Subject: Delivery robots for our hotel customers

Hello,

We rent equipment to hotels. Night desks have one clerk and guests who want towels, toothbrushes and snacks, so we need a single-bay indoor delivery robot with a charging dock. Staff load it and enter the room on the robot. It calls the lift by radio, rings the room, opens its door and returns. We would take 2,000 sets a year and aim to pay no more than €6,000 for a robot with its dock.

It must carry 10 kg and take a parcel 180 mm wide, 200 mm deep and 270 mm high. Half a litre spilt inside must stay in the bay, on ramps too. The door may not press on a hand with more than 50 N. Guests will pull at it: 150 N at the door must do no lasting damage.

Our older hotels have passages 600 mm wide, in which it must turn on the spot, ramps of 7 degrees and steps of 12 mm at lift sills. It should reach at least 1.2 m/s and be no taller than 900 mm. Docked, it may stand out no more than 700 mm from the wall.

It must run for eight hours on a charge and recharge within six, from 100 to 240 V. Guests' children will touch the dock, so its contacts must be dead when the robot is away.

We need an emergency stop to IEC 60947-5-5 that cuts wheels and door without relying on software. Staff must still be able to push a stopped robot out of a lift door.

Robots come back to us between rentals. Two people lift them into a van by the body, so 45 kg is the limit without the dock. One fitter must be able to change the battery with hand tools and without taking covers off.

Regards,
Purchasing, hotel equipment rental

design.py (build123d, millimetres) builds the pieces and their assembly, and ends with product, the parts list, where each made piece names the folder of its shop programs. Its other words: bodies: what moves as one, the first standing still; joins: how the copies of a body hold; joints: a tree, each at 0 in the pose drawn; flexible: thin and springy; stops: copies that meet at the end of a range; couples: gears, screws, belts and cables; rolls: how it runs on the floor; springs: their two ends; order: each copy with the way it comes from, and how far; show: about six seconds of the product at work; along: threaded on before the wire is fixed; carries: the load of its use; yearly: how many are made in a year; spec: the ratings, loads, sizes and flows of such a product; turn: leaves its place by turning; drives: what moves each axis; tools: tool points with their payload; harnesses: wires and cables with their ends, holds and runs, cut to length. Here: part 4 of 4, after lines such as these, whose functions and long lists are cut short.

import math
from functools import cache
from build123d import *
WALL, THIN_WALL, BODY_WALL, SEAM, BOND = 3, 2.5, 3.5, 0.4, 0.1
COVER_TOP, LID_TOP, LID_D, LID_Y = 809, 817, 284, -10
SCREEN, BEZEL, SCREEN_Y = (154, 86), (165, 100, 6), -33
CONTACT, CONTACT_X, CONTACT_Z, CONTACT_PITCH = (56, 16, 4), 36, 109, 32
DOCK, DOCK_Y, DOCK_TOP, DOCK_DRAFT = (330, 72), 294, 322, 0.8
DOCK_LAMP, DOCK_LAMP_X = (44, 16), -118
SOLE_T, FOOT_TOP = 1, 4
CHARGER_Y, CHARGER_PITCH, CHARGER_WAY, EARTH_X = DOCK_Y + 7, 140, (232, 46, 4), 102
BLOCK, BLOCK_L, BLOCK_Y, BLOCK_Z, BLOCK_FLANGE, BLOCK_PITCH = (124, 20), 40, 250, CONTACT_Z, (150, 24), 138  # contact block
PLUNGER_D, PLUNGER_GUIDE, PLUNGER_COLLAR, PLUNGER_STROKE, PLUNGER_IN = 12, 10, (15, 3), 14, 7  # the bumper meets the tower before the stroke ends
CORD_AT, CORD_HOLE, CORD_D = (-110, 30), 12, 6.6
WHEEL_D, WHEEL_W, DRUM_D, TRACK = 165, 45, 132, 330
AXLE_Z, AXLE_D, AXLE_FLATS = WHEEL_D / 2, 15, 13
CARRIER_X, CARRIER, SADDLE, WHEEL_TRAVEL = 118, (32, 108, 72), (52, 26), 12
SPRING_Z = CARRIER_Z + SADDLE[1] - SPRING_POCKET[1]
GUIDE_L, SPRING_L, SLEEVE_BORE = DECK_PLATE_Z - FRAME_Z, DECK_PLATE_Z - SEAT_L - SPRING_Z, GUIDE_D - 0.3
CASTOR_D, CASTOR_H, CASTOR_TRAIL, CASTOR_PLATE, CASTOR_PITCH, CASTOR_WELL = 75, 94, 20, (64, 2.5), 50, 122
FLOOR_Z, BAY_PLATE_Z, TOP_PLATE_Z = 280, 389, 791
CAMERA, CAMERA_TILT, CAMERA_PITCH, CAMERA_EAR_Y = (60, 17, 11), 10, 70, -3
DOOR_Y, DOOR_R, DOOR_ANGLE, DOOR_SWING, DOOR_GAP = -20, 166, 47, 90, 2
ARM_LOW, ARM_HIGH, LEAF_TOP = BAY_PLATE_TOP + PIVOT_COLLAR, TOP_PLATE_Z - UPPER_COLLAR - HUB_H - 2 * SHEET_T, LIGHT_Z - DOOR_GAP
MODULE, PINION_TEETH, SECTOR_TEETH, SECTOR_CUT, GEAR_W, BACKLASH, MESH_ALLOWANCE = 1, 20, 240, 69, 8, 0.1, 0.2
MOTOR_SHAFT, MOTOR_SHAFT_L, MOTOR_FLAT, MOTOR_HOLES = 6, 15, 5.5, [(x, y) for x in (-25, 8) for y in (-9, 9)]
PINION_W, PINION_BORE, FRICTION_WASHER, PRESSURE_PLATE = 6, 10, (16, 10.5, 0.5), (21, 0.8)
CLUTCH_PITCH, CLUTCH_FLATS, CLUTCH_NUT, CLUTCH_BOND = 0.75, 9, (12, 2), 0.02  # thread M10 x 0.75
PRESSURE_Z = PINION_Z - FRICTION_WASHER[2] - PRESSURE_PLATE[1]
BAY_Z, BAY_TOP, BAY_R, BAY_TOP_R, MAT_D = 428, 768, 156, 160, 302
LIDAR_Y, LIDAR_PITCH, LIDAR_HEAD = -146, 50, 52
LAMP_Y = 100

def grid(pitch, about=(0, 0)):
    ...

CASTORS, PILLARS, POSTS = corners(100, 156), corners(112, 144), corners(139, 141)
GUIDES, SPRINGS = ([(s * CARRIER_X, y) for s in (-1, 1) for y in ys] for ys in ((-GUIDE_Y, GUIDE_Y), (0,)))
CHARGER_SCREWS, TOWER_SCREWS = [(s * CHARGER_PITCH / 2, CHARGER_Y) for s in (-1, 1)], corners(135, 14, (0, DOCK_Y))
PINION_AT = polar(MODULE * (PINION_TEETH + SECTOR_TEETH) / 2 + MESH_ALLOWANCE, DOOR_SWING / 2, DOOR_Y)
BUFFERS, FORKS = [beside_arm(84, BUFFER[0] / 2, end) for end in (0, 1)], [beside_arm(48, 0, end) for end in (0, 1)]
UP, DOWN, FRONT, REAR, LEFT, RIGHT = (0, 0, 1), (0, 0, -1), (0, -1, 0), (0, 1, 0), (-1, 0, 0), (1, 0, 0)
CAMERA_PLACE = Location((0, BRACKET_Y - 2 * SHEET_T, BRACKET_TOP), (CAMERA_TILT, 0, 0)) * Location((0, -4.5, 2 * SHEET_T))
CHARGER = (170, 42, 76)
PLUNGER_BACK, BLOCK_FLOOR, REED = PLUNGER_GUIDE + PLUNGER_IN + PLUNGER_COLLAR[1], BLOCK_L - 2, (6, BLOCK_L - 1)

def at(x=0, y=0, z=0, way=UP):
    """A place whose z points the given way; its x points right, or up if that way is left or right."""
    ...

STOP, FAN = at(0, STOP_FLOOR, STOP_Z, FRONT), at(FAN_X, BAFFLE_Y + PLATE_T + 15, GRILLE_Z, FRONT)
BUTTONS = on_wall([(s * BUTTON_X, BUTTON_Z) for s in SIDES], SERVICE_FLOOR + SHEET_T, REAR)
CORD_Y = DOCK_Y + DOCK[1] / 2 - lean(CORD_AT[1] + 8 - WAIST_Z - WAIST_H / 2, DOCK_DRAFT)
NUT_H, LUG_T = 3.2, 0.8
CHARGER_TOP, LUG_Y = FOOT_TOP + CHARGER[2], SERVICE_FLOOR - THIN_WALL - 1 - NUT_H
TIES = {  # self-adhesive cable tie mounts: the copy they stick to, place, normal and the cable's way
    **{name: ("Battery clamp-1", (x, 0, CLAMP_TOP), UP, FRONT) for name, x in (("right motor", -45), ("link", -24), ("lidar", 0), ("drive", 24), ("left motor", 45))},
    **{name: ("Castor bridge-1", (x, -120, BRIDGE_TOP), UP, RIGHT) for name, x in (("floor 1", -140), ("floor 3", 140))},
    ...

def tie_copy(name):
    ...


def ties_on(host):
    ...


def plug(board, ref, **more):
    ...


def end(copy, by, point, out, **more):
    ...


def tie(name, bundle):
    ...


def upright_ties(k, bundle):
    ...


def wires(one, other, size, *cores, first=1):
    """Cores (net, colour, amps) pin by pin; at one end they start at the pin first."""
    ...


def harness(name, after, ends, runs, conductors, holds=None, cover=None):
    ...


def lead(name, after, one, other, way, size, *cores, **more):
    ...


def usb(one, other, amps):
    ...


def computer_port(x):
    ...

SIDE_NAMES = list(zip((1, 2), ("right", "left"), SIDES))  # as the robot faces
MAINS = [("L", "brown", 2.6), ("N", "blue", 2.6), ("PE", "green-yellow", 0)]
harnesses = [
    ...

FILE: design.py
    harness("Lights", "Upright screw-4", {"board": plug("Body", "J6"), "arc": plug("Light", "J1"), "lamp": end("Bay lamp-1", "lead", (17, LAMP_Y, BAY_TOP + 6), RIGHT)},
            [["board", (88, 58, 345), "t1", (42, 132, 362), "u1", "u2", "u3", "u4"], ["u4", (46, 149, 770), (44, 128, 780), "lamp"],
             ["u4", (46, 149, 772), (38, 130, 792), (40, 100, 798), "t2", (92, 20, 799), "t3", (66, -140, 803), "arc"]],
            wires("board", "arc", "AWG26", ("+12V", "red", 0.07), ("ARC", "green", 0.07)) + wires("board", "lamp", "AWG26", ("+12V", "red", 0.09), ("LAMP", "white", 0.09), first=3),
            upright_ties(2, 2.5) | {"t1": tie("lights", 2.5), "t2": tie("arc rear", 2), "t3": tie("arc front", 2)}),
    harness("Screen cable", "Upright screw-4", {"port": computer_port(-50), "screen": end("Screen bezel-1", "USB-C", (20, SCREEN_Y + 2, LID_TOP - 14), REAR, row=RIGHT)},
            [["port", "t1", (-41, 128, 302), (-42, 148, 340), "u1", "u2", "u3", "u4", (-42, 149, 770), (-34, 132, 792), (-24, 100, 798), "t2", (-12, 36, 801), (18, 18, 801), "screen"]],
            [usb("port", "screen", 0.6)], upright_ties(1, 3.6) | {"t1": tie("head", 3.6), "t2": tie("screen", 3.6)}),
    harness("Camera cable", "Upright screw-4", {"camera": end("Depth camera-1", "lead", (CAMERA_PLACE * at(-CAMERA[0] / 2, 0, 7)).position, LEFT), "port": computer_port(-75)},
            [["camera", (-58, -200, 440), (-68, -194, 400), (-70, -172, 382), "t1", (-66, -64, 374), "t2", (-75, 66, 345), "port"]], [usb("camera", "port", 0.4)],
            {"t1": tie("camera", 3.6), "t2": tie("camera rear", 3.6)}),
    {"name": "Mains cord", "after": "Dock screw-6",
     "ends": {"charger": end("Charger-1", "ferrule", (-CHARGER[0] / 2, DOCK_Y - 6, CORD_AT[1]), LEFT, row=UP, pitch=5),
              "earth": end("Charger-1", "ferrule", (-CHARGER[0] / 2, DOCK_Y - 6, CORD_AT[1] + 10), LEFT),
              "jacket": {"by": "strip", "at": (CORD_AT[0], CORD_Y - 11, CORD_AT[1]), "along": FRONT, "body": "dock"},
              "wall": {"by": "open", "at": (-380, DOCK_Y + 30, CORD_D / 2), "out": RIGHT, "body": "dock"}},  # the cord runs on to a moulded wall plug
     "holds": {"grip": {"by": "Cord grip-1", "at": (CORD_AT[0], CORD_Y + 2, CORD_AT[1]), "along": REAR}},
     "runs": [{"via": ["charger", 165, [-135, DOCK_Y - 14, 18], [-152, DOCK_Y - 4, 50], [-128, DOCK_Y - 4, 70], "jacket"], "cover": "sleeve"},
              ["earth", 185, [-140, DOCK_Y - 16, 66], [-124, DOCK_Y - 10, 102], [-104, DOCK_Y, 70], "jacket"],
              ["jacket", 13, "grip", 320, [-140, CORD_Y + 42, 16], [-230, CORD_Y + 20, CORD_D / 2], "wall"]],
     "wires": wires("jacket", "charger", "0.75 mm2", *MAINS[:2]) + wires("jacket", "earth", "0.75 mm2", MAINS[2], first=3),
     "cables": [{"kind": "3x0.75 mains cable", "d": CORD_D, "from": "jacket", "to": "wall",
                 "cores": [[net, str(k), str(k), colour, amps] for k, (net, colour, amps) in enumerate(MAINS, 1)]}]},
    lead("Earth bond", "Charger-1", end("Charger-1", "lead", (CHARGER[0] / 2, CHARGER_Y, 50), RIGHT), end("Earth screw-1", "ring M4", (EARTH_X, CHARGER_Y, FOOT_TOP + NUT_H), RIGHT, row=UP),
         [(122, CHARGER_Y - 2, 38)], "0.75 mm2", MAINS[2]),
    lead("Charger lead", "Block nut-2", end("Charger-1", "lead", (60, CHARGER_Y, CHARGER_TOP), UP), end("Contact block-1", "spade 6.3", (18, BLOCK_Y + BLOCK_L, BLOCK_Z), REAR, row=RIGHT, pitch=14),
         [(84, 302, 130), (76, 308, 176), (36, 316, 168), (24, 321, 122)], "AWG18 silicone", ("DOCK", "red", 8), ("GND", "black", 8)),
    lead("Presence lead", "Block nut-2", end("Presence switch-1", "lead", (0, BLOCK_Y + BLOCK_L, BLOCK_Z), REAR), end("Charger-1", "JST PH 2", (-40, CHARGER_Y + 6, CHARGER_TOP), UP, row=RIGHT),
         [(-2, 310, 150), (-20, 312, 196), (-40, 310, 150)], "AWG26", ("ENABLE", "white", 0.01), ("GND", "black", 0.01)),
    lead("Dock lamp lead", "Dock waist-1", end("Charger-1", "JST XH 2", (-70, CHARGER_Y, CHARGER_TOP), UP, row=RIGHT),
         end("Dock lamp-1", "lead", (DOCK_LAMP_X, DOCK_Y, DOCK_TOP - THIN_WALL - 8), DOWN), [(-72, 302, 130), (-142, 300, 170), (-40, 304, 236), (-112, 298, 276)], "AWG24", ("LED", "green", 0.01), ("GND", "black", 0.01)),
]


def each(name, first, last=None):
    """Copies 1 to first, or first to last."""
    return [f"{name}-{k}" for k in (range(first, last + 1) if last else range(1, first + 1))]


def made(material, finish, *names, **more):
    return {name: {"folder": name.lower().replace(" ", "_"), "material": material, "finish": finish, **more} for name in names}


def unit(name, material, finish, grams, threads=()):
    return {"bought": name, "material": material, "finish": finish, "grams": grams, **({"threads": list(threads)} if threads else {})}


def tapped(points, depth):
    return [{"male": False, "d": 3, "pitch": 0.5, "from": [x, y, 0], "to": [x, y, depth]} for x, y in points]


def thread(male, d, pitch, depth):
    return [{"male": male, "d": d, "pitch": pitch, "from": [0, 0, 0], "to": [0, 0, depth]}]


def put(copies, way=None, travel=30):
    step = {"put": [copies] if isinstance(copies, str) else copies}
    return step | ({"from": way, "travel": travel} if way else {})


def group(name, way, travel, *steps):
    return [{"group": name, "steps": list(steps)}, put("@" + name, way, travel)]


def end_frame(k, out, standoffs, *electrics):
    inward = tuple(-v for v in out)
    bridge = group(f"bridge {k}", out, 30, put(f"Castor bridge-{k}"), put(each("Bridge nut", 6 * k - 5, 6 * k - 2), out), put(each("Bridge nut", 6 * k - 1, 6 * k), UP), *standoffs,
                   put(each("Castor nut", 8 * k - 7, 8 * k), UP), put(each("Pillar stud", 2 * k - 1, 2 * k), DOWN), put(each("Bridge pillar", 2 * k - 1, 2 * k), UP))
    return group(f"end frame {k}", UP, 260, put(f"Bulkhead-{k}"), put(each("Frame nut", 8 * k - 7, 8 * k - 4), UP), put(each("Frame nut", 8 * k - 3, 8 * k), DOWN),
                 put(each("Standoff", 4 * k - 3, 4 * k), inward), put(each("Clamp nut", 2 * k - 1, 2 * k) + each("Grommet", 5 * k - 4, 5 * k), out), *bridge,
                 put(each("Bridge screw", 4 * k - 3, 4 * k), inward),
                 put(each("Bow spacer", 4 * k - 3, 4 * k), DOWN), put(f"Bumper bow-{k}", out, 150), put(each("Bow screw", 4 * k - 3, 4 * k), UP), *electrics)


def wheel_unit(k):
    rings = each("Hub inner ring", 2 * k - 1, 2 * k) + each("Hub outer ring", 2 * k - 1, 2 * k)
    bushes = each("Bush", 4 * k - 3, 4 * k)
    return group(f"wheel unit {k}", UP, 240, put(f"Wheel carrier-{k}"), put(bushes[::2], DOWN, 40), put(bushes[1::2], UP, 40),
                 put([f"Hub stator-{k}", f"Hub rotor-{k}", f"Tyre-{k}", *rings], DOWN, 120), put(f"Axle clamp-{k}", DOWN, 90), put(each("Axle screw", 4 * k - 3, 4 * k), DOWN, 90))


def door_arm(k, way, outward, pin, carrier, *more):
    bearing = group(f"pivot {k}", outward, 30, put([f"Door inner ring-{k}", f"Door outer ring-{k}"]), put(pin, outward))
    return group(f"door arm {k}", way, 40, put(f"Door hub-{k}"), *bearing, put(carrier, DOWN, 40), put(each("Hub screw", 3 * k - 2, 3 * k), DOWN), *more)


def hinge(name, on, moves, point, axis, **more):
    return {"name": name, "type": "hinge", "on": on, "moves": moves, "at": point, "axis": axis, **more}


def slide(name, moves, point, axis, low, high, **more):
    return {"name": name, "type": "slide", "on": "frame", "moves": moves, "at": point, "axis": axis, "range": [low, high], **more}


WHITE, BLACK, ZINC = "#eeebe4 plastic", "#111114 plastic", "zinc steel"
HUB_MOTOR = "brushless servo hub motor 6.5 inch, 24 V 150 W, 7 N m, 1024-line encoder, spring-applied brake 4 N m 24 V 5 W, IP65"
CASTOR = "twin-wheel swivel castor 75, ball race, plate 64 x 64, 50 kg"
DOOR_MOTOR = "self-locking worm gear motor JGY-370, 24 V 4 W, 60 rpm, 0.28 N m, with Hall encoder"
STOP_BUTTON = "emergency stop switch 16 mm, IEC 60947-5-5, 35 mm head, latching, key to release, lug against turning, 2 NC 3 A, with leads"
PUSH_BUTTON = "push button switch 16 mm, latching, 1 NO + 1 NC, 3 A, 2.8 mm tabs"
SCREEN_UNIT = "touchscreen module 7 inch, 5 V 3 W, USB-C"
FAN_UNIT = "axial fan 60 x 60 x 15, 12 V 1.5 W"
CONTACT_UNIT = "flanged charging contact block, 2 poles sprung separately, 20 A, 14 mm stroke, with reed presence switch"
TRIP = 500
DOCK_COPIES = ["Dock foot-1", "Dock sole-1", "Dock base-1", "Charger-1", *each("Dock screw", 6), *each("Dock insert", 4), "Earth screw-1", *each("Earth nut", 2),
               "Contact block-1", "Presence switch-1", *each("Block screw", 2), *each("Block nut", 2), "Cord grip-1", "Dock waist-1", "Dock hood-1", "Dock target-1", "Dock lamp-1"]

product = {
    "name": "Hotel delivery robot with charging dock",
    "yearly": 2000,
    "pieces": {
        **made("mild steel S235", ZINC, "Bottom plate", "Bulkhead", "Castor bridge", "Battery clamp", "Deck plate", "Axle clamp", "Bay plate", "Door carrier",
               "Battery hatch", "Bumper bow", "Upper carrier", "Sill blade", "Camera bracket", "Shell strap"),
        **made("mild steel S235", "#eeebe4 paint", "Dock foot"),
        **made("aluminium 5052-H32", "aluminium", "Body floor", "Top plate", "Service lid"),
        **made("aluminium 6061-T6", "aluminium", "Wheel carrier", "Spring seat", "Bridge pillar", "Door hub"),
        **made("aluminium 6061-T6", "#eeebe4 paint", "Slit post"),
        **made("aluminium 6063-T6", "aluminium", "Short upright", "Long upright"),
        **made("stainless steel 303", "stainless steel", "Door pivot", "Upper pivot"),
        **made("stainless steel 303", "stainless steel", "Clutch hub", threads=thread(True, PINION_BORE, CLUTCH_PITCH, PRESSURE_Z)),
        **made("stainless spring steel 301", "stainless steel", "Pressure plate"),
        **made("hardened shaft steel", "steel", "Guide post"),
        **made("spring steel", "blackened steel", "Wheel spring"),
        **made("brass C260", "nickel", "Charging contact"),
        **made("acetal (POM)", "white plastic", "Door sector"),
        **made("TPU", "#d8a23a plastic", "Droop stop", "Bump stop"),
        **made("TPU", "#45474b plastic", "Bumper"),
        **made("PC-ABS", WHITE, "Base shell", "Sensor pod", "Underpan", "Body shell"),
        **made("PC-ABS V0", "#45474b plastic", "Service panel"),
        **made("PC", BLACK, "Door surround", "Top cover", "Screen lid"),
        **made("acrylic", BLACK, "Camera window"),
        **made("PC", "#232328 plastic", "Door leaf"),
        **made("PC", "#25ec78 plastic", "Light guide"),
        **made("ABS", "#8f8f89 plastic", "Base deck"),
        **made("ABS", "#c9cacb plastic", "Bay liner", "Bay ceiling"),
        **made("ABS V0", WHITE, "Dock base", "Dock hood"),
        **made("ABS V0", "#c26a1c plastic", "Dock waist"),
        **made("ABS V0", "#b4b4b4 plastic", "Dock target"),
        **made("PVC", WHITE, "Cable duct"),
        **made("PET", "#c4c4c6 plastic", "Label"),
        **made("silicone", "dark grey rubber", "Bay mat", "Dock sole"),
        **made("foam", "black rubber", "Battery pad", "Camera gasket"),
        **made("FR4", "#1d6b3a plastic", "Power board", "Base board", "Body board", "Light board"),
        "Hub stator": unit(HUB_MOTOR, "steel", "steel", 1650),
        "Hub rotor": unit(HUB_MOTOR, "aluminium", "dark grey paint", 1250),
        "Tyre": unit(HUB_MOTOR, "rubber", "black rubber", 440),
        "Hub inner ring": unit(HUB_MOTOR, "steel", "steel", 9),
        "Hub outer ring": unit(HUB_MOTOR, "steel", "steel", 21),
        "Castor mount": unit(CASTOR, "steel", ZINC, 120),
        "Castor fork": unit(CASTOR, "PA6", "dark grey plastic", 50),
        "Castor wheels": unit(CASTOR, "PA6", "grey plastic", 125),
        "Door motor": unit(DOOR_MOTOR, "zinc alloy", "zinc alloy", 155, tapped(MOTOR_HOLES, -6)),
        "Door motor shaft": unit(DOOR_MOTOR, "steel", "steel", 8.6),
        "Door inner ring": {"bought": "BEARING 6001"},
        "Door outer ring": {"bought": "BEARING 6001"},
        "Door switch": unit("slotted optical sensor 5 V, slot 5 mm, JST GH socket", "PBT", "black plastic", 5),
        "Door buffer": unit("rubber bush 8 x 15 x 20, 70 Shore A", "rubber", "black rubber", 3),
        "Buffer core": unit("flanged spacer 4.3 x 8 x 20, flange 14", "steel", ZINC, 6.7),
        "Door pinion": unit("spur gear module 1, 20 teeth, 6 wide, bore 10 H7, without hub", "brass", "brass", 11),
        "Friction washer": unit("friction washer 10.5 x 16 x 0.5, phenolic fabric, run dry", "phenolic laminate", "#7a4a24 plastic", 0.08),
        "Clutch spring": unit("disc spring DIN 2093 C, 20 x 10.2 x 0.5, 254 N", "spring steel 51CrV4", "blackened steel", 0.91) | {"flexible": True},
        "Clutch nut": unit("thin panel nut M10x0.75, hexagon 12, 2 thick, brass", "brass", "nickel", 0.88,  # set on the bench, and secured with thread lock
                           thread(False, PINION_BORE, CLUTCH_PITCH, CLUTCH_NUT[1])),
        "Soft edge": unit("self-adhesive P-profile 6 mm, cut to length", "rubber EPDM", "black rubber", 9),
        "Bush": unit("linear ball bush LM12UU, 12 x 21 x 30, sealed", "steel", "steel", 42),
        "Block nut": unit("flanged press-in nut M3 for plastics, knurled shank 4.6 x 2", "brass", "brass", 0.7, [{"male": False, "d": 3, "pitch": 0.5, "from": [0, 0, -2], "to": [0, 0, 1.5]}]),
        "Battery": unit("lithium-ion battery pack 7S 25.2 V 28 Ah, with protection board, thermistor, XT60 socket and sunk handle", "ABS", "#2457a6 plastic", 4200),
        "Wheel driver": unit("two-axis hub servo driver 24 V, 2 x 15 A, CAN", "aluminium", "black paint", 430),
        "Lidar": unit("time-of-flight lidar 5 V 2 W, 25 m, USB", "PC", "black plastic", 170, tapped(grid((LIDAR_PITCH, LIDAR_PITCH)), -7)),
        "Range sensor": unit("ultrasonic range sensor 5 V, two 16 mm transducers", "ABS", "#26282a plastic", 14),
        "Floor sensor": unit("infrared drop sensor 5 V", "ABS", "black plastic", 4),
        "Bumper strip": unit("safety edge switch strip 10 x 18, 1 mm travel and 9 of overtravel, self-adhesive foot for 3 mm sheet, with leads", "rubber EPDM", "black rubber", 75),
        "Stop button body": unit(STOP_BUTTON, "PA6", "black plastic", 12, thread(True, 16, 1, -10)),
        "Stop button head": unit(STOP_BUTTON, "PA6", "#b8202c plastic", 7),
        "Push button": unit(PUSH_BUTTON, "stainless steel 304", "stainless steel", 14, thread(True, 16, 1, -12)),
        "Push button cap": unit(PUSH_BUTTON, "stainless steel 304", "stainless steel", 2.3),
        "Panel nut": unit("panel nut M16 x 1, 19 across flats", "brass", "nickel", 2.4, thread(False, 16, 1, 3)),
        "Computer": unit("navigation computer 12 V 20 W, with WLAN, 4G and CAN", "aluminium", "dark grey paint", 720),
        "Lift radio": unit("lift-call radio modem 5 V 0.5 W", "aluminium", "black paint", 55),
        "Loudspeaker": unit("voice loudspeaker 2 inch, 8 ohm 5 W", "steel", "black paint", 106),
        "Fan frame": unit(FAN_UNIT, "PBT", "black plastic", 24),
        "Fan rotor": unit(FAN_UNIT, "PBT", "dark grey plastic", 17),
        "Touchscreen": unit(SCREEN_UNIT, "glass", "#86cdfb plastic", 110),
        "Screen bezel": unit(SCREEN_UNIT, "PC", BLACK, 100),
        "Depth camera": unit("infrared depth camera 5 V 2 W, 87 x 58 degrees, with USB-C lead", "aluminium", "dark grey paint", 25),
        "Bay lamp": unit("LED downlight 12 V 1 W, with leads", "PC", "white plastic", 9),
        "Charger": unit("lithium charger module 100-240 V to 29.4 V 8 A, fused, with remote on/off input, 94% efficient", "aluminium", "aluminium", 780, tapped([(x, 0) for x, _ in CHARGER_SCREWS], 8)),
        "Contact block": unit(CONTACT_UNIT, "ABS", "black plastic", 95),
        "Dock plunger": unit(CONTACT_UNIT, "brass", "nickel", 42),
        "Presence switch": unit(CONTACT_UNIT, "ABS", "black plastic", 2),
        "Plunger spring": unit(CONTACT_UNIT, "spring steel", "steel", 0.7),
        "Dock lamp": unit("oblong LED indicator 30 V 0.3 W, green, with leads", "PC", "#4ff0a4 plastic", 9),
        "Cord grip": unit("strain relief bush for a 12 mm hole, 6.6 mm cord", "PA6", "black plastic", 2),
        "Grommet": unit("narrow-lip cable grommet 20/15, groove 2", "rubber", "black rubber", 1.5),
        "Duct grommet": unit("narrow-lip cable grommet 28/23, groove 3", "rubber", "black rubber", 2.5),
        "Small grommet": unit("narrow-lip cable grommet 16/13, groove 3", "rubber", "black rubber", 0.9),
        "Tie mount": unit("self-adhesive cable tie mount 13 x 13", "PA6", "white plastic", 0.3),
        "Edge guard": unit("self-adhesive edging strip for 3 mm sheet, 78 long", "PA6", "black plastic", 1.2),
        "Bumper spacer": unit("flanged spacer 4.3 x 6 x 3, flange 14", "steel", ZINC, 1.4),
        "Shell spacer": unit("flanged spacer 4.3 x 6 x 7.5, flange 14", "steel", ZINC, 2),
        "Shell washer": unit("self-adhesive sponge rubber washer 6 x 14 x 4", "foam", "black rubber", 0.1),
        "Contact sleeve": unit("flanged spacer 4.3 x 7 x 2.5, flange 12, brass", "brass", "nickel", 1.3),
        "Bow spacer": unit("plain spacer 5.3 x 10 x 12.5", "aluminium", "aluminium", 1.9),
        **{name: unit("wide washer DIN 9021, 5.3 x 15 x 1.2", "steel", ZINC, 1.5) for name in ("Flange washer", "Pivot washer")},
        "Cover screw": {"bought": "ISO7380 M4x10", "finish": "blackened steel"},
        **{name: {"bought": size} for size, names in {
            "CLINCH M5": ("Frame nut", "Bridge nut", "Hatch nut", "Bay nut", "Castor nut"), "CLINCH M4": ("Strap nut", "Shell nut", "Clamp nut", "Bumper nut", "Deck nut", "Fan nut", "Buffer nut"),
            "STANDOFF M3x10": ("Standoff",), "INSERT M3x6": ("Dock insert",), "INSERT M5x8": ("Leg insert",), "STUD M5x12": ("Pillar stud",), "ISO4032 M4": ("Contact nut", "Earth nut"),
            "ISO7380 M3x6": ("Board screw", "Sensor screw", "Blade screw", "Lug screw", "Camera screw"), "ISO7380 M3x10": ("Block screw",),
            "ISO7380 M4x30": ("Buffer screw",), "MAGNET 20x15": ("Docking magnet",), "ISO7380 M4x16": ("Shell screw",), "ISO7380 M5x20": ("Bow screw",),
            "ISO7380 M3x8": ("Unit screw",), "ISO7380 M4x8": ("Short screw",), "ISO7380 M4x10": ("Hub screw", "Bumper screw"),
            "ISO7380 M4x20": ("Fan screw",), "ISO7380 M5x8": ("Bridge screw",), "ISO7380 M5x10": ("Frame screw", "Hatch screw", "Castor screw"), "ISO7380 M5x12": ("Rod screw", "Pillar screw"),
            "ISO7380 M5x14": ("Upright screw",), "ISO7380 M5x16": ("Axle screw",), "ISO7380 M5x30": ("Flange screw",), "ISO7380 M8x14": ("Post screw",),
            "ISO10642 M3x8": ("Dock screw",), "ISO10642 M4x12": ("Earth screw",), "ISO10642 M4x16": ("Contact screw",),
            "TAPPING 2.9x9.5": ("Sector screw", "Pan screw", "Lid screw"), "TAPPING 4.2x13": ("Boss screw",)}.items() for name in names},
    },

    "bodies": {
        "frame": ["Bottom plate-1"],
        **{f"{side} carrier": [f"Wheel carrier-{k}", *each("Bush", 4 * k - 3, 4 * k), f"Axle clamp-{k}", *each("Axle screw", 4 * k - 3, 4 * k), f"Hub stator-{k}",
                               *each("Hub inner ring", 2 * k - 1, 2 * k)] for k, side, _ in SIDE_NAMES},
        **{f"{side} wheel": [f"Hub rotor-{k}", f"Tyre-{k}", *each("Hub outer ring", 2 * k - 1, 2 * k)] for k, side, _ in SIDE_NAMES},
        **{f"castor fork {k}": [f"Castor fork-{k}"] for k in range(1, 5)},
        **{f"castor wheel {k}": [f"Castor wheels-{k}"] for k in range(1, 5)},
        "door": ["Door leaf-1", "Door sector-1", "Door carrier-1", "Upper carrier-1", "Sill blade-1", "Soft edge-1", *each("Door hub", 2), *each("Door outer ring", 2),
                 *each("Hub screw", 6), *each("Sector screw", 4), *each("Boss screw", 2), *each("Lug screw", 2), *each("Blade screw", 2)],
        "door pinion": ["Door motor shaft-1", "Clutch hub-1", "Door pinion-1", *each("Friction washer", 2), "Pressure plate-1", "Clutch spring-1", "Clutch nut-1"],
        "dock": DOCK_COPIES,
        **{f"dock plunger {k}": [f"Dock plunger-{k}"] for k in (1, 2)},
        "fan rotor": ["Fan rotor-1"],
        "stop head": ["Stop button head-1"],
        "power cap": ["Push button cap-1"],
        "release cap": ["Push button cap-2"],
    },
    "joins": [
        *[[f"Frame nut-{k + 1}", f"Bulkhead-{k // 8 + 1}", "press"] for k in range(16)],
        *[[f"Standoff-{k + 1}", ("Bulkhead-1", "Bulkhead-2", "Castor bridge-1", "Body floor-1")[k // 4], "press"] for k in range(16)],
        *[[f"{name}-{k + 1}", f"Castor bridge-{k // count + 1}", "press"] for name, count in (("Bridge nut", 6), ("Castor nut", 8), ("Pillar stud", 2)) for k in range(2 * count)],
        *[[f"Clamp nut-{k + 1}", f"Bulkhead-{k // 2 + 1}", "press"] for k in range(4)],
        *[[copy, f"{sheet}-1", "press"] for name, count, sheet in (
            ("Hatch nut", 4, "Bottom plate"), ("Bumper nut", 8, "Bottom plate"), ("Deck nut", 4, "Deck plate"), ("Fan nut", 4, "Body floor"),
            ("Strap nut", 4, "Body floor"), ("Block nut", 2, "Dock base"), ("Bay nut", 2, "Bay plate"), ("Buffer nut", 2, "Bay plate"), ("Shell nut", 6, "Top plate")) for copy in each(name, count)],
        *[[copy, host, "press"] for name, count, host in (("Dock insert", 4, "Dock base-1"), ("Leg insert", 3, "Bay liner-1")) for copy in each(name, count)],  # knurled, and pressed in hot
        *[[f"Door outer ring-{k}", f"Door hub-{k}", "press"] for k in (1, 2)],
        *[[f"{sleeve}-{k}", f"Guide post-{k}", "press"] for sleeve in ("Droop stop", "Bump stop") for k in range(1, 5)],
        *[[f"Bush-{k + 1}", f"Wheel carrier-{k // 4 + 1}", "glue"] for k in range(8)],  # retaining compound
        *[[copy, "Body shell-1", "glue"] for copy in each("Shell strap", 2)],  # structural acrylic, in shear: 0.07 MPa with the robot lifted
        ["Clutch hub-1", "Door motor shaft-1", "glue"],  # the flat drives it; a retaining compound of medium strength, which a puller frees, keeps it on
        ["Door inner ring-1", "Door pivot-1", "press"], ["Door inner ring-2", "Upper pivot-1", "press"],
        *[[tie_copy(name), host, "glue"] for name, (host, *_) in TIES.items()],
        ["Cord grip-1", "Dock base-1", "snap"], ["Bay mat-1", "Bay liner-1", "rests"],
        *[[f"{one}-1", f"{other}-1", "glue"] for one, other in (
            ("Sensor pod", "Base shell"), ("Service panel", "Base shell"), ("Bay ceiling", "Bay liner"), ("Door surround", "Body shell"), ("Light guide", "Door surround"),
            ("Docking magnet", "Service panel"), ("Dock waist", "Dock base"), ("Dock hood", "Dock waist"), ("Dock target", "Dock hood"), ("Dock lamp", "Dock hood"))],
        *[[f"{one}-1", f"{other}-1", "glue"] for one, other in (  # adhesive tape, which peels off for service
            ("Battery pad", "Battery clamp"), ("Soft edge", "Door leaf"), ("Range sensor", "Sensor pod"), ("Bay lamp", "Bay ceiling"), ("Light board", "Light guide"),
            ("Edge guard", "Top plate"), ("Screen bezel", "Screen lid"), ("Label", "Screen lid"), ("Dock sole", "Dock foot"),
            ("Camera window", "Door surround"), ("Camera gasket", "Camera window"))],
        *[[f"Bumper strip-{k}", f"Bumper bow-{k}", "glue"] for k in (1, 2)],
        *[[f"Shell washer-{k}", f"Shell spacer-{k}", "glue"] for k in range(1, 5)],
    ],
    "joints": [
        *[slide(f"{side} suspension", f"{side} carrier", [s * CARRIER_X, 0, AXLE_Z], UP, -WHEEL_TRAVEL, WHEEL_TRAVEL) for _, side, s in SIDE_NAMES],
        *[hinge(f"{side} wheel", f"{side} carrier", f"{side} wheel", [s * TRACK / 2, 0, AXLE_Z], RIGHT) for _, side, s in SIDE_NAMES],
        *[hinge(f"castor swivel {k}", "frame", f"castor fork {k}", [x, y, CASTOR_H], UP) for k, (x, y) in enumerate(CASTORS, 1)],
        *[hinge(f"castor wheel {k}", f"castor fork {k}", f"castor wheel {k}", [x, y + CASTOR_TRAIL, CASTOR_D / 2], RIGHT) for k, (x, y) in enumerate(CASTORS, 1)],
        hinge("door", "frame", "door", [0, DOOR_Y, ARM_LOW], UP, range=[0, DOOR_SWING]),
        hinge("door pinion", "frame", "door pinion", [*PINION_AT, BAY_PLATE_Z], UP),
        hinge("fan", "frame", "fan rotor", FAN.position, FRONT),
        slide("undock", "dock", [0, DOCK_Y, 0], REAR, 0, TRIP, loose=True),  # no guide joins them: the dock stands on the floor, and the robot drives off it
        *[slide(f"dock contact {k}", f"dock plunger {k}", [s * CONTACT_X, BLOCK_Y, BLOCK_Z], REAR, -PLUNGER_IN, PLUNGER_STROKE - PLUNGER_IN, on="dock", after={"undock": TRIP}) for k, _, s in SIDE_NAMES],
        {"name": "stop button", "type": "turn-slide", "on": "frame", "moves": "stop head", "at": STOP.position, "axis": REAR, "range": {"slide": [0, 4], "turn": [0, 45]}},
        slide("power button", "power cap", BUTTONS[0].position, FRONT, 0, 2),
        slide("wheel release", "release cap", BUTTONS[1].position, FRONT, 0, 2),
    ],
    "stops": [
        *[{"joint": f"{side} suspension", "at": way * WHEEL_TRAVEL, "between": [f"Wheel carrier-{k}", f"{sleeve}-{2 * k}"]}
          for k, side, _ in SIDE_NAMES for way, sleeve in ((1, "Bump stop"), (-1, "Droop stop"))],
        {"joint": "door", "at": 0, "between": ["Door carrier-1", "Door buffer-1"]},
        {"joint": "door", "at": DOOR_SWING, "between": ["Door carrier-1", "Door buffer-2"]},
    ],
    "couples": [{"follows": "door pinion", "drive": "door", "ratio": -SECTOR_TEETH / PINION_TEETH, "between": ["Door pinion-1", "Door sector-1"]}],
    "springs": [{"copy": f"Wheel spring-{k}", "from": [f"{side} carrier", [x, y, SPRING_Z]], "to": ["frame", [x, y, SPRING_Z + SPRING_L]]} for (k, side, _), (x, y) in zip(SIDE_NAMES, SPRINGS)]
    + [{"copy": f"Plunger spring-{k}", "from": ["dock", [s * CONTACT_X, BLOCK_Y + BLOCK_FLOOR, BLOCK_Z]], "to": [f"dock plunger {k}", [s * CONTACT_X, BLOCK_Y + PLUNGER_BACK, BLOCK_Z]]}
       for k, _, s in SIDE_NAMES],
    "rolls": {"along": FRONT, "wheels": [[f"{side} wheel", f"Tyre-{k}"] for k, side, _ in SIDE_NAMES] + [[f"castor wheel {k}", f"Castor wheels-{k}"] for k in range(1, 5)]},
    "drives": [
        *[{"joint": f"{side} wheel", "by": [f"Hub stator-{k}", f"Hub rotor-{k}"], "rated": 7, "peak": 14, "speed": 1044, "brake": True} for k, side, _ in SIDE_NAMES],
        # 0.28 N m x 12 x 0.9; the driver's limit of 0.26 A at most gives the peak, which is 29 N at the leaf
        {"joint": "door", "by": ["Door motor-1", "Door motor shaft-1"], "rated": 3, "peak": 4.8, "speed": 30},
    ],
    "tools": [{"on": "Bay liner-1", "at": [0, DOOR_Y, BAY_Z + WALL], "payload_kg": 10}],
    "carries": [{"on": ["Bay liner-1"], "newtons": 100}],
    "harnesses": harnesses,
    "order": [
        put("Bottom plate-1"), put(each("Hatch nut", 4) + each("Bumper nut", 8), UP), put(each("Floor sensor", 4), UP), put(each("Sensor screw", 4), UP),
        put(each("Guide post", 4), UP, 220), put(each("Rod screw", 4), DOWN), put(each("Droop stop", 4), UP, 220), *wheel_unit(1), *wheel_unit(2),
        *end_frame(1, FRONT, [put(each("Standoff", 9, 12), DOWN, 12)],
                   put("Base board-1", UP), put(each("Board screw", 5, 8), UP), put("Wheel driver-1", FRONT, 130), put(each("Unit screw", 4), FRONT)),
        *end_frame(2, REAR, [], put("Power board-1", REAR, 130), put(each("Board screw", 4), REAR)),
        put(each("Frame screw", 12), DOWN), *group("battery clamp", UP, 90, put("Battery clamp-1"), put("Battery pad-1", DOWN)),
        put(each("Short screw", 2), REAR), put(each("Short screw", 3, 4), FRONT),
        put(ties_on("Battery clamp-1") + ties_on("Castor bridge-1")[:2], UP, 15), put(ties_on("Castor bridge-1")[2:] + ties_on("Bulkhead-2"), FRONT),
        put(ties_on("Castor bridge-2"), REAR), put("Bumper strip-1", FRONT, 150), put("Bumper strip-2", REAR, 150),
        put(each("Bump stop", 4), UP, 120), put(each("Wheel spring", 2), UP, 140),
        *group("deck plate", UP, 90, put("Deck plate-1"), put(each("Deck nut", 4), DOWN), put("Lidar-1", DOWN, 40), put(each("Unit screw", 5, 8), UP), put("Duct grommet-1", UP),
               put(each("Slit post", 4), UP), put(each("Post screw", 4), DOWN), put(each("Spring seat", 2), DOWN), put(each("Rod screw", 9, 10), UP)),
        put(each("Frame screw", 13, 20) + each("Rod screw", 5, 8) + each("Pillar screw", 4), UP),
        put("Bumper-1", DOWN, 100), put(each("Bumper spacer", 8), DOWN), put(each("Bumper screw", 8), DOWN),
        *group("base shell", UP, 220, put("Base shell-1"), put("Sensor pod-1", REAR, 60), put("Range sensor-1", REAR), put("Service panel-1", FRONT, 60),
               put(["Stop button body-1", "Stop button head-1"], FRONT, 70), put("Panel nut-1", REAR, 40),
               put(each("Charging contact", 2), REAR), put(each("Contact screw", 4), REAR, 40), put(["Docking magnet-1", *each("Contact sleeve", 4)], FRONT),
               put(each("Contact nut", 4), FRONT), put(each("Contact nut", 5, 6), FRONT)),
        *[put([f"Castor {part}-{k}" for part in ("mount", "fork", "wheels")], DOWN, 110) for k in range(1, 5)], put(each("Castor screw", 16), DOWN, 110),
        put("Base deck-1", UP, 60), put(each("Cover screw", 4), UP), put("Cable duct-1", UP, 50),
        *group("body frame", UP, 40, put("Bay plate-1"), put(each("Buffer nut", 2), DOWN), put(each("Bay nut", 2), FRONT),
               put(ties_on("Bay plate-1") + each("Short upright", 4), DOWN), put(each("Upright screw", 5, 8), UP),
               put(["Door motor-1", "Door motor shaft-1"], DOWN), put(each("Unit screw", 9, 12), UP),
               *group("door clutch", UP, 30, put("Clutch hub-1"),
                      *[put(copy, DOWN) for copy in ("Friction washer-1", "Door pinion-1", "Friction washer-2", "Pressure plate-1", "Clutch spring-1", "Clutch nut-1")]),
               put(each("Door buffer", 2) + each("Small grommet", 2), UP), put(each("Buffer core", 2), UP), put(each("Buffer screw", 2), UP, 40),
               put("Camera bracket-1", UP), put(each("Camera screw", 2), UP), put("Depth camera-1", UP), put(each("Camera screw", 3, 4), CAMERA_PLACE.z_axis.direction),
               *door_arm(1, UP, DOWN, "Door pivot-1", "Door carrier-1", put("Door sector-1", DOWN), put(each("Sector screw", 4), UP), put("Sill blade-1", UP), put(each("Blade screw", 2), DOWN)),
               put("Pivot washer-1", DOWN), put("Rod screw-11", DOWN),
               {"put": ["Door switch-1"], "path": [FORKS[0].x_axis.direction * 12, [0, 0, 40]]}, put("Door switch-2", UP), put(each("Board screw", 23, 26), UP),
               *group("door leaf", UP, 90, put("Door leaf-1"), put("Soft edge-1", REAR)), put(each("Boss screw", 2), REAR, 20),
               {"group": "bay liner", "steps": [put("Bay liner-1"), put(each("Leg insert", 3), DOWN)]},
               {"put": ["@bay liner"], "path": [[0, 0, 50], [0, 30, 0], [0, 0, 360]]}, put(each("Frame screw", 21, 23), DOWN), put("Bay mat-1", UP, 360),
               put("Bay ceiling-1", REAR, 330), put("Bay lamp-1", UP),
               *door_arm(2, REAR, UP, "Upper pivot-1", "Upper carrier-1"), put(each("Lug screw", 2), UP),
               put(each("Long upright", 2), UP, 520), put(each("Flange washer", 2), REAR), put(each("Flange screw", 2), REAR, 40),
               *group("top plate", UP, 40, put("Top plate-1"), put(each("Shell nut", 6), DOWN), put("Edge guard-1", REAR, 80),
                      put(each("Small grommet", 3, 4) + ties_on("Top plate-1"), UP)),
               put(each("Upright screw", 11, 12) + ["Rod screw-12"], UP),
               *group("body floor", DOWN, 110, put("Body floor-1"), put(each("Standoff", 13, 16), DOWN), put(each("Fan nut", 4), FRONT),
                      put(each("Strap nut", 2), RIGHT), put(each("Strap nut", 3, 4), LEFT), put(["Duct grommet-2", *ties_on("Body floor-1")], UP),
                      put("Underpan-1", DOWN), put(each("Pan screw", 8), UP), put("Loudspeaker-1", FRONT, 70), put(each("Board screw", 19, 22), FRONT),
                      put(["Fan frame-1", "Fan rotor-1"], UP, 90), put(each("Fan screw", 4), REAR),
                      put(["Body board-1", "Computer-1", "Lift radio-1"], UP, 120), put(each("Board screw", 9, 18), UP)),
               put(each("Upright screw", 4) + each("Upright screw", 9, 10), DOWN, 40)),
        put(each("Post screw", 5, 8), UP),
        *group("body shell", UP, 560, put("Body shell-1"), put("Shell strap-1", RIGHT), put("Shell strap-2", LEFT),
               put("Door surround-1", REAR, 80), put("Light guide-1", FRONT, 90), put("Light board-1", UP)),
        put(each("Short screw", 5, 6), LEFT, 50), put(each("Short screw", 7, 8), RIGHT, 50),
        *group("camera window", FRONT, 30, put("Camera window-1"), put("Camera gasket-1", REAR)),
        *[step for k in range(1, 5) for step in group(f"shell spacer {k}", UP, 30, put(f"Shell spacer-{k}"), put(f"Shell washer-{k}", DOWN))],
        put(each("Shell screw", 4), UP), put("Top cover-1", UP, 40),
        *group("screen lid", UP, 45, put("Screen lid-1"), put(["Screen bezel-1", "Touchscreen-1"], UP)), put(each("Cover screw", 5, 6), UP, 40), put("Label-1", UP),
        *group("service lid", REAR, 70, put("Service lid-1"), *[put([f"Push button-{k}", f"Push button cap-{k}"], REAR, 60) for k in (1, 2)], put(each("Panel nut", 2, 3), FRONT, 40)),
        put(each("Lid screw", 4), REAR, 40),
        put("Battery-1", DOWN, 180), put("Battery hatch-1", DOWN, 40), put(each("Hatch screw", 4), DOWN, 40),
        *group("dock", REAR, 120, put("Dock foot-1"), put("Dock sole-1", DOWN), put("Earth screw-1", DOWN), put("Earth nut-1", UP), put("Charger-1", UP), put("Earth nut-2", UP),
               *group("dock base", UP, 90, put("Dock base-1"), put(each("Dock insert", 4), DOWN), put("Cord grip-1", REAR)), put(each("Dock screw", 6), DOWN),
               put(["Contact block-1", "Presence switch-1", *each("Dock plunger", 2), *each("Plunger spring", 2)], FRONT, 50),
               put(each("Block screw", 2), FRONT), put(each("Block nut", 2), REAR, 12), put("Dock waist-1", UP),
               *group("dock hood", UP, 45, put("Dock hood-1"), put("Dock lamp-1", DOWN, 200), {"put": ["Dock target-1"], "path": [[0, 15, 0], [0, 0, -200]]})),
    ],
    "show": [{"move": {"roll": TRIP, "undock": TRIP}, "seconds": 2}, {"light": True, "seconds": 0.4}, {"move": {"door": DOOR_SWING}, "seconds": 1.6},
             {"move": {"door": 0}, "seconds": 1.6}, {"move": {"roll": 0, "undock": 0}, "seconds": 1.6}],
    "spec": {"grams": 41000, "volts": 25.2, "watts": 70, "run_hours": 8},  # the mass is an estimate: 38 kg of robot and 3 of dock
}
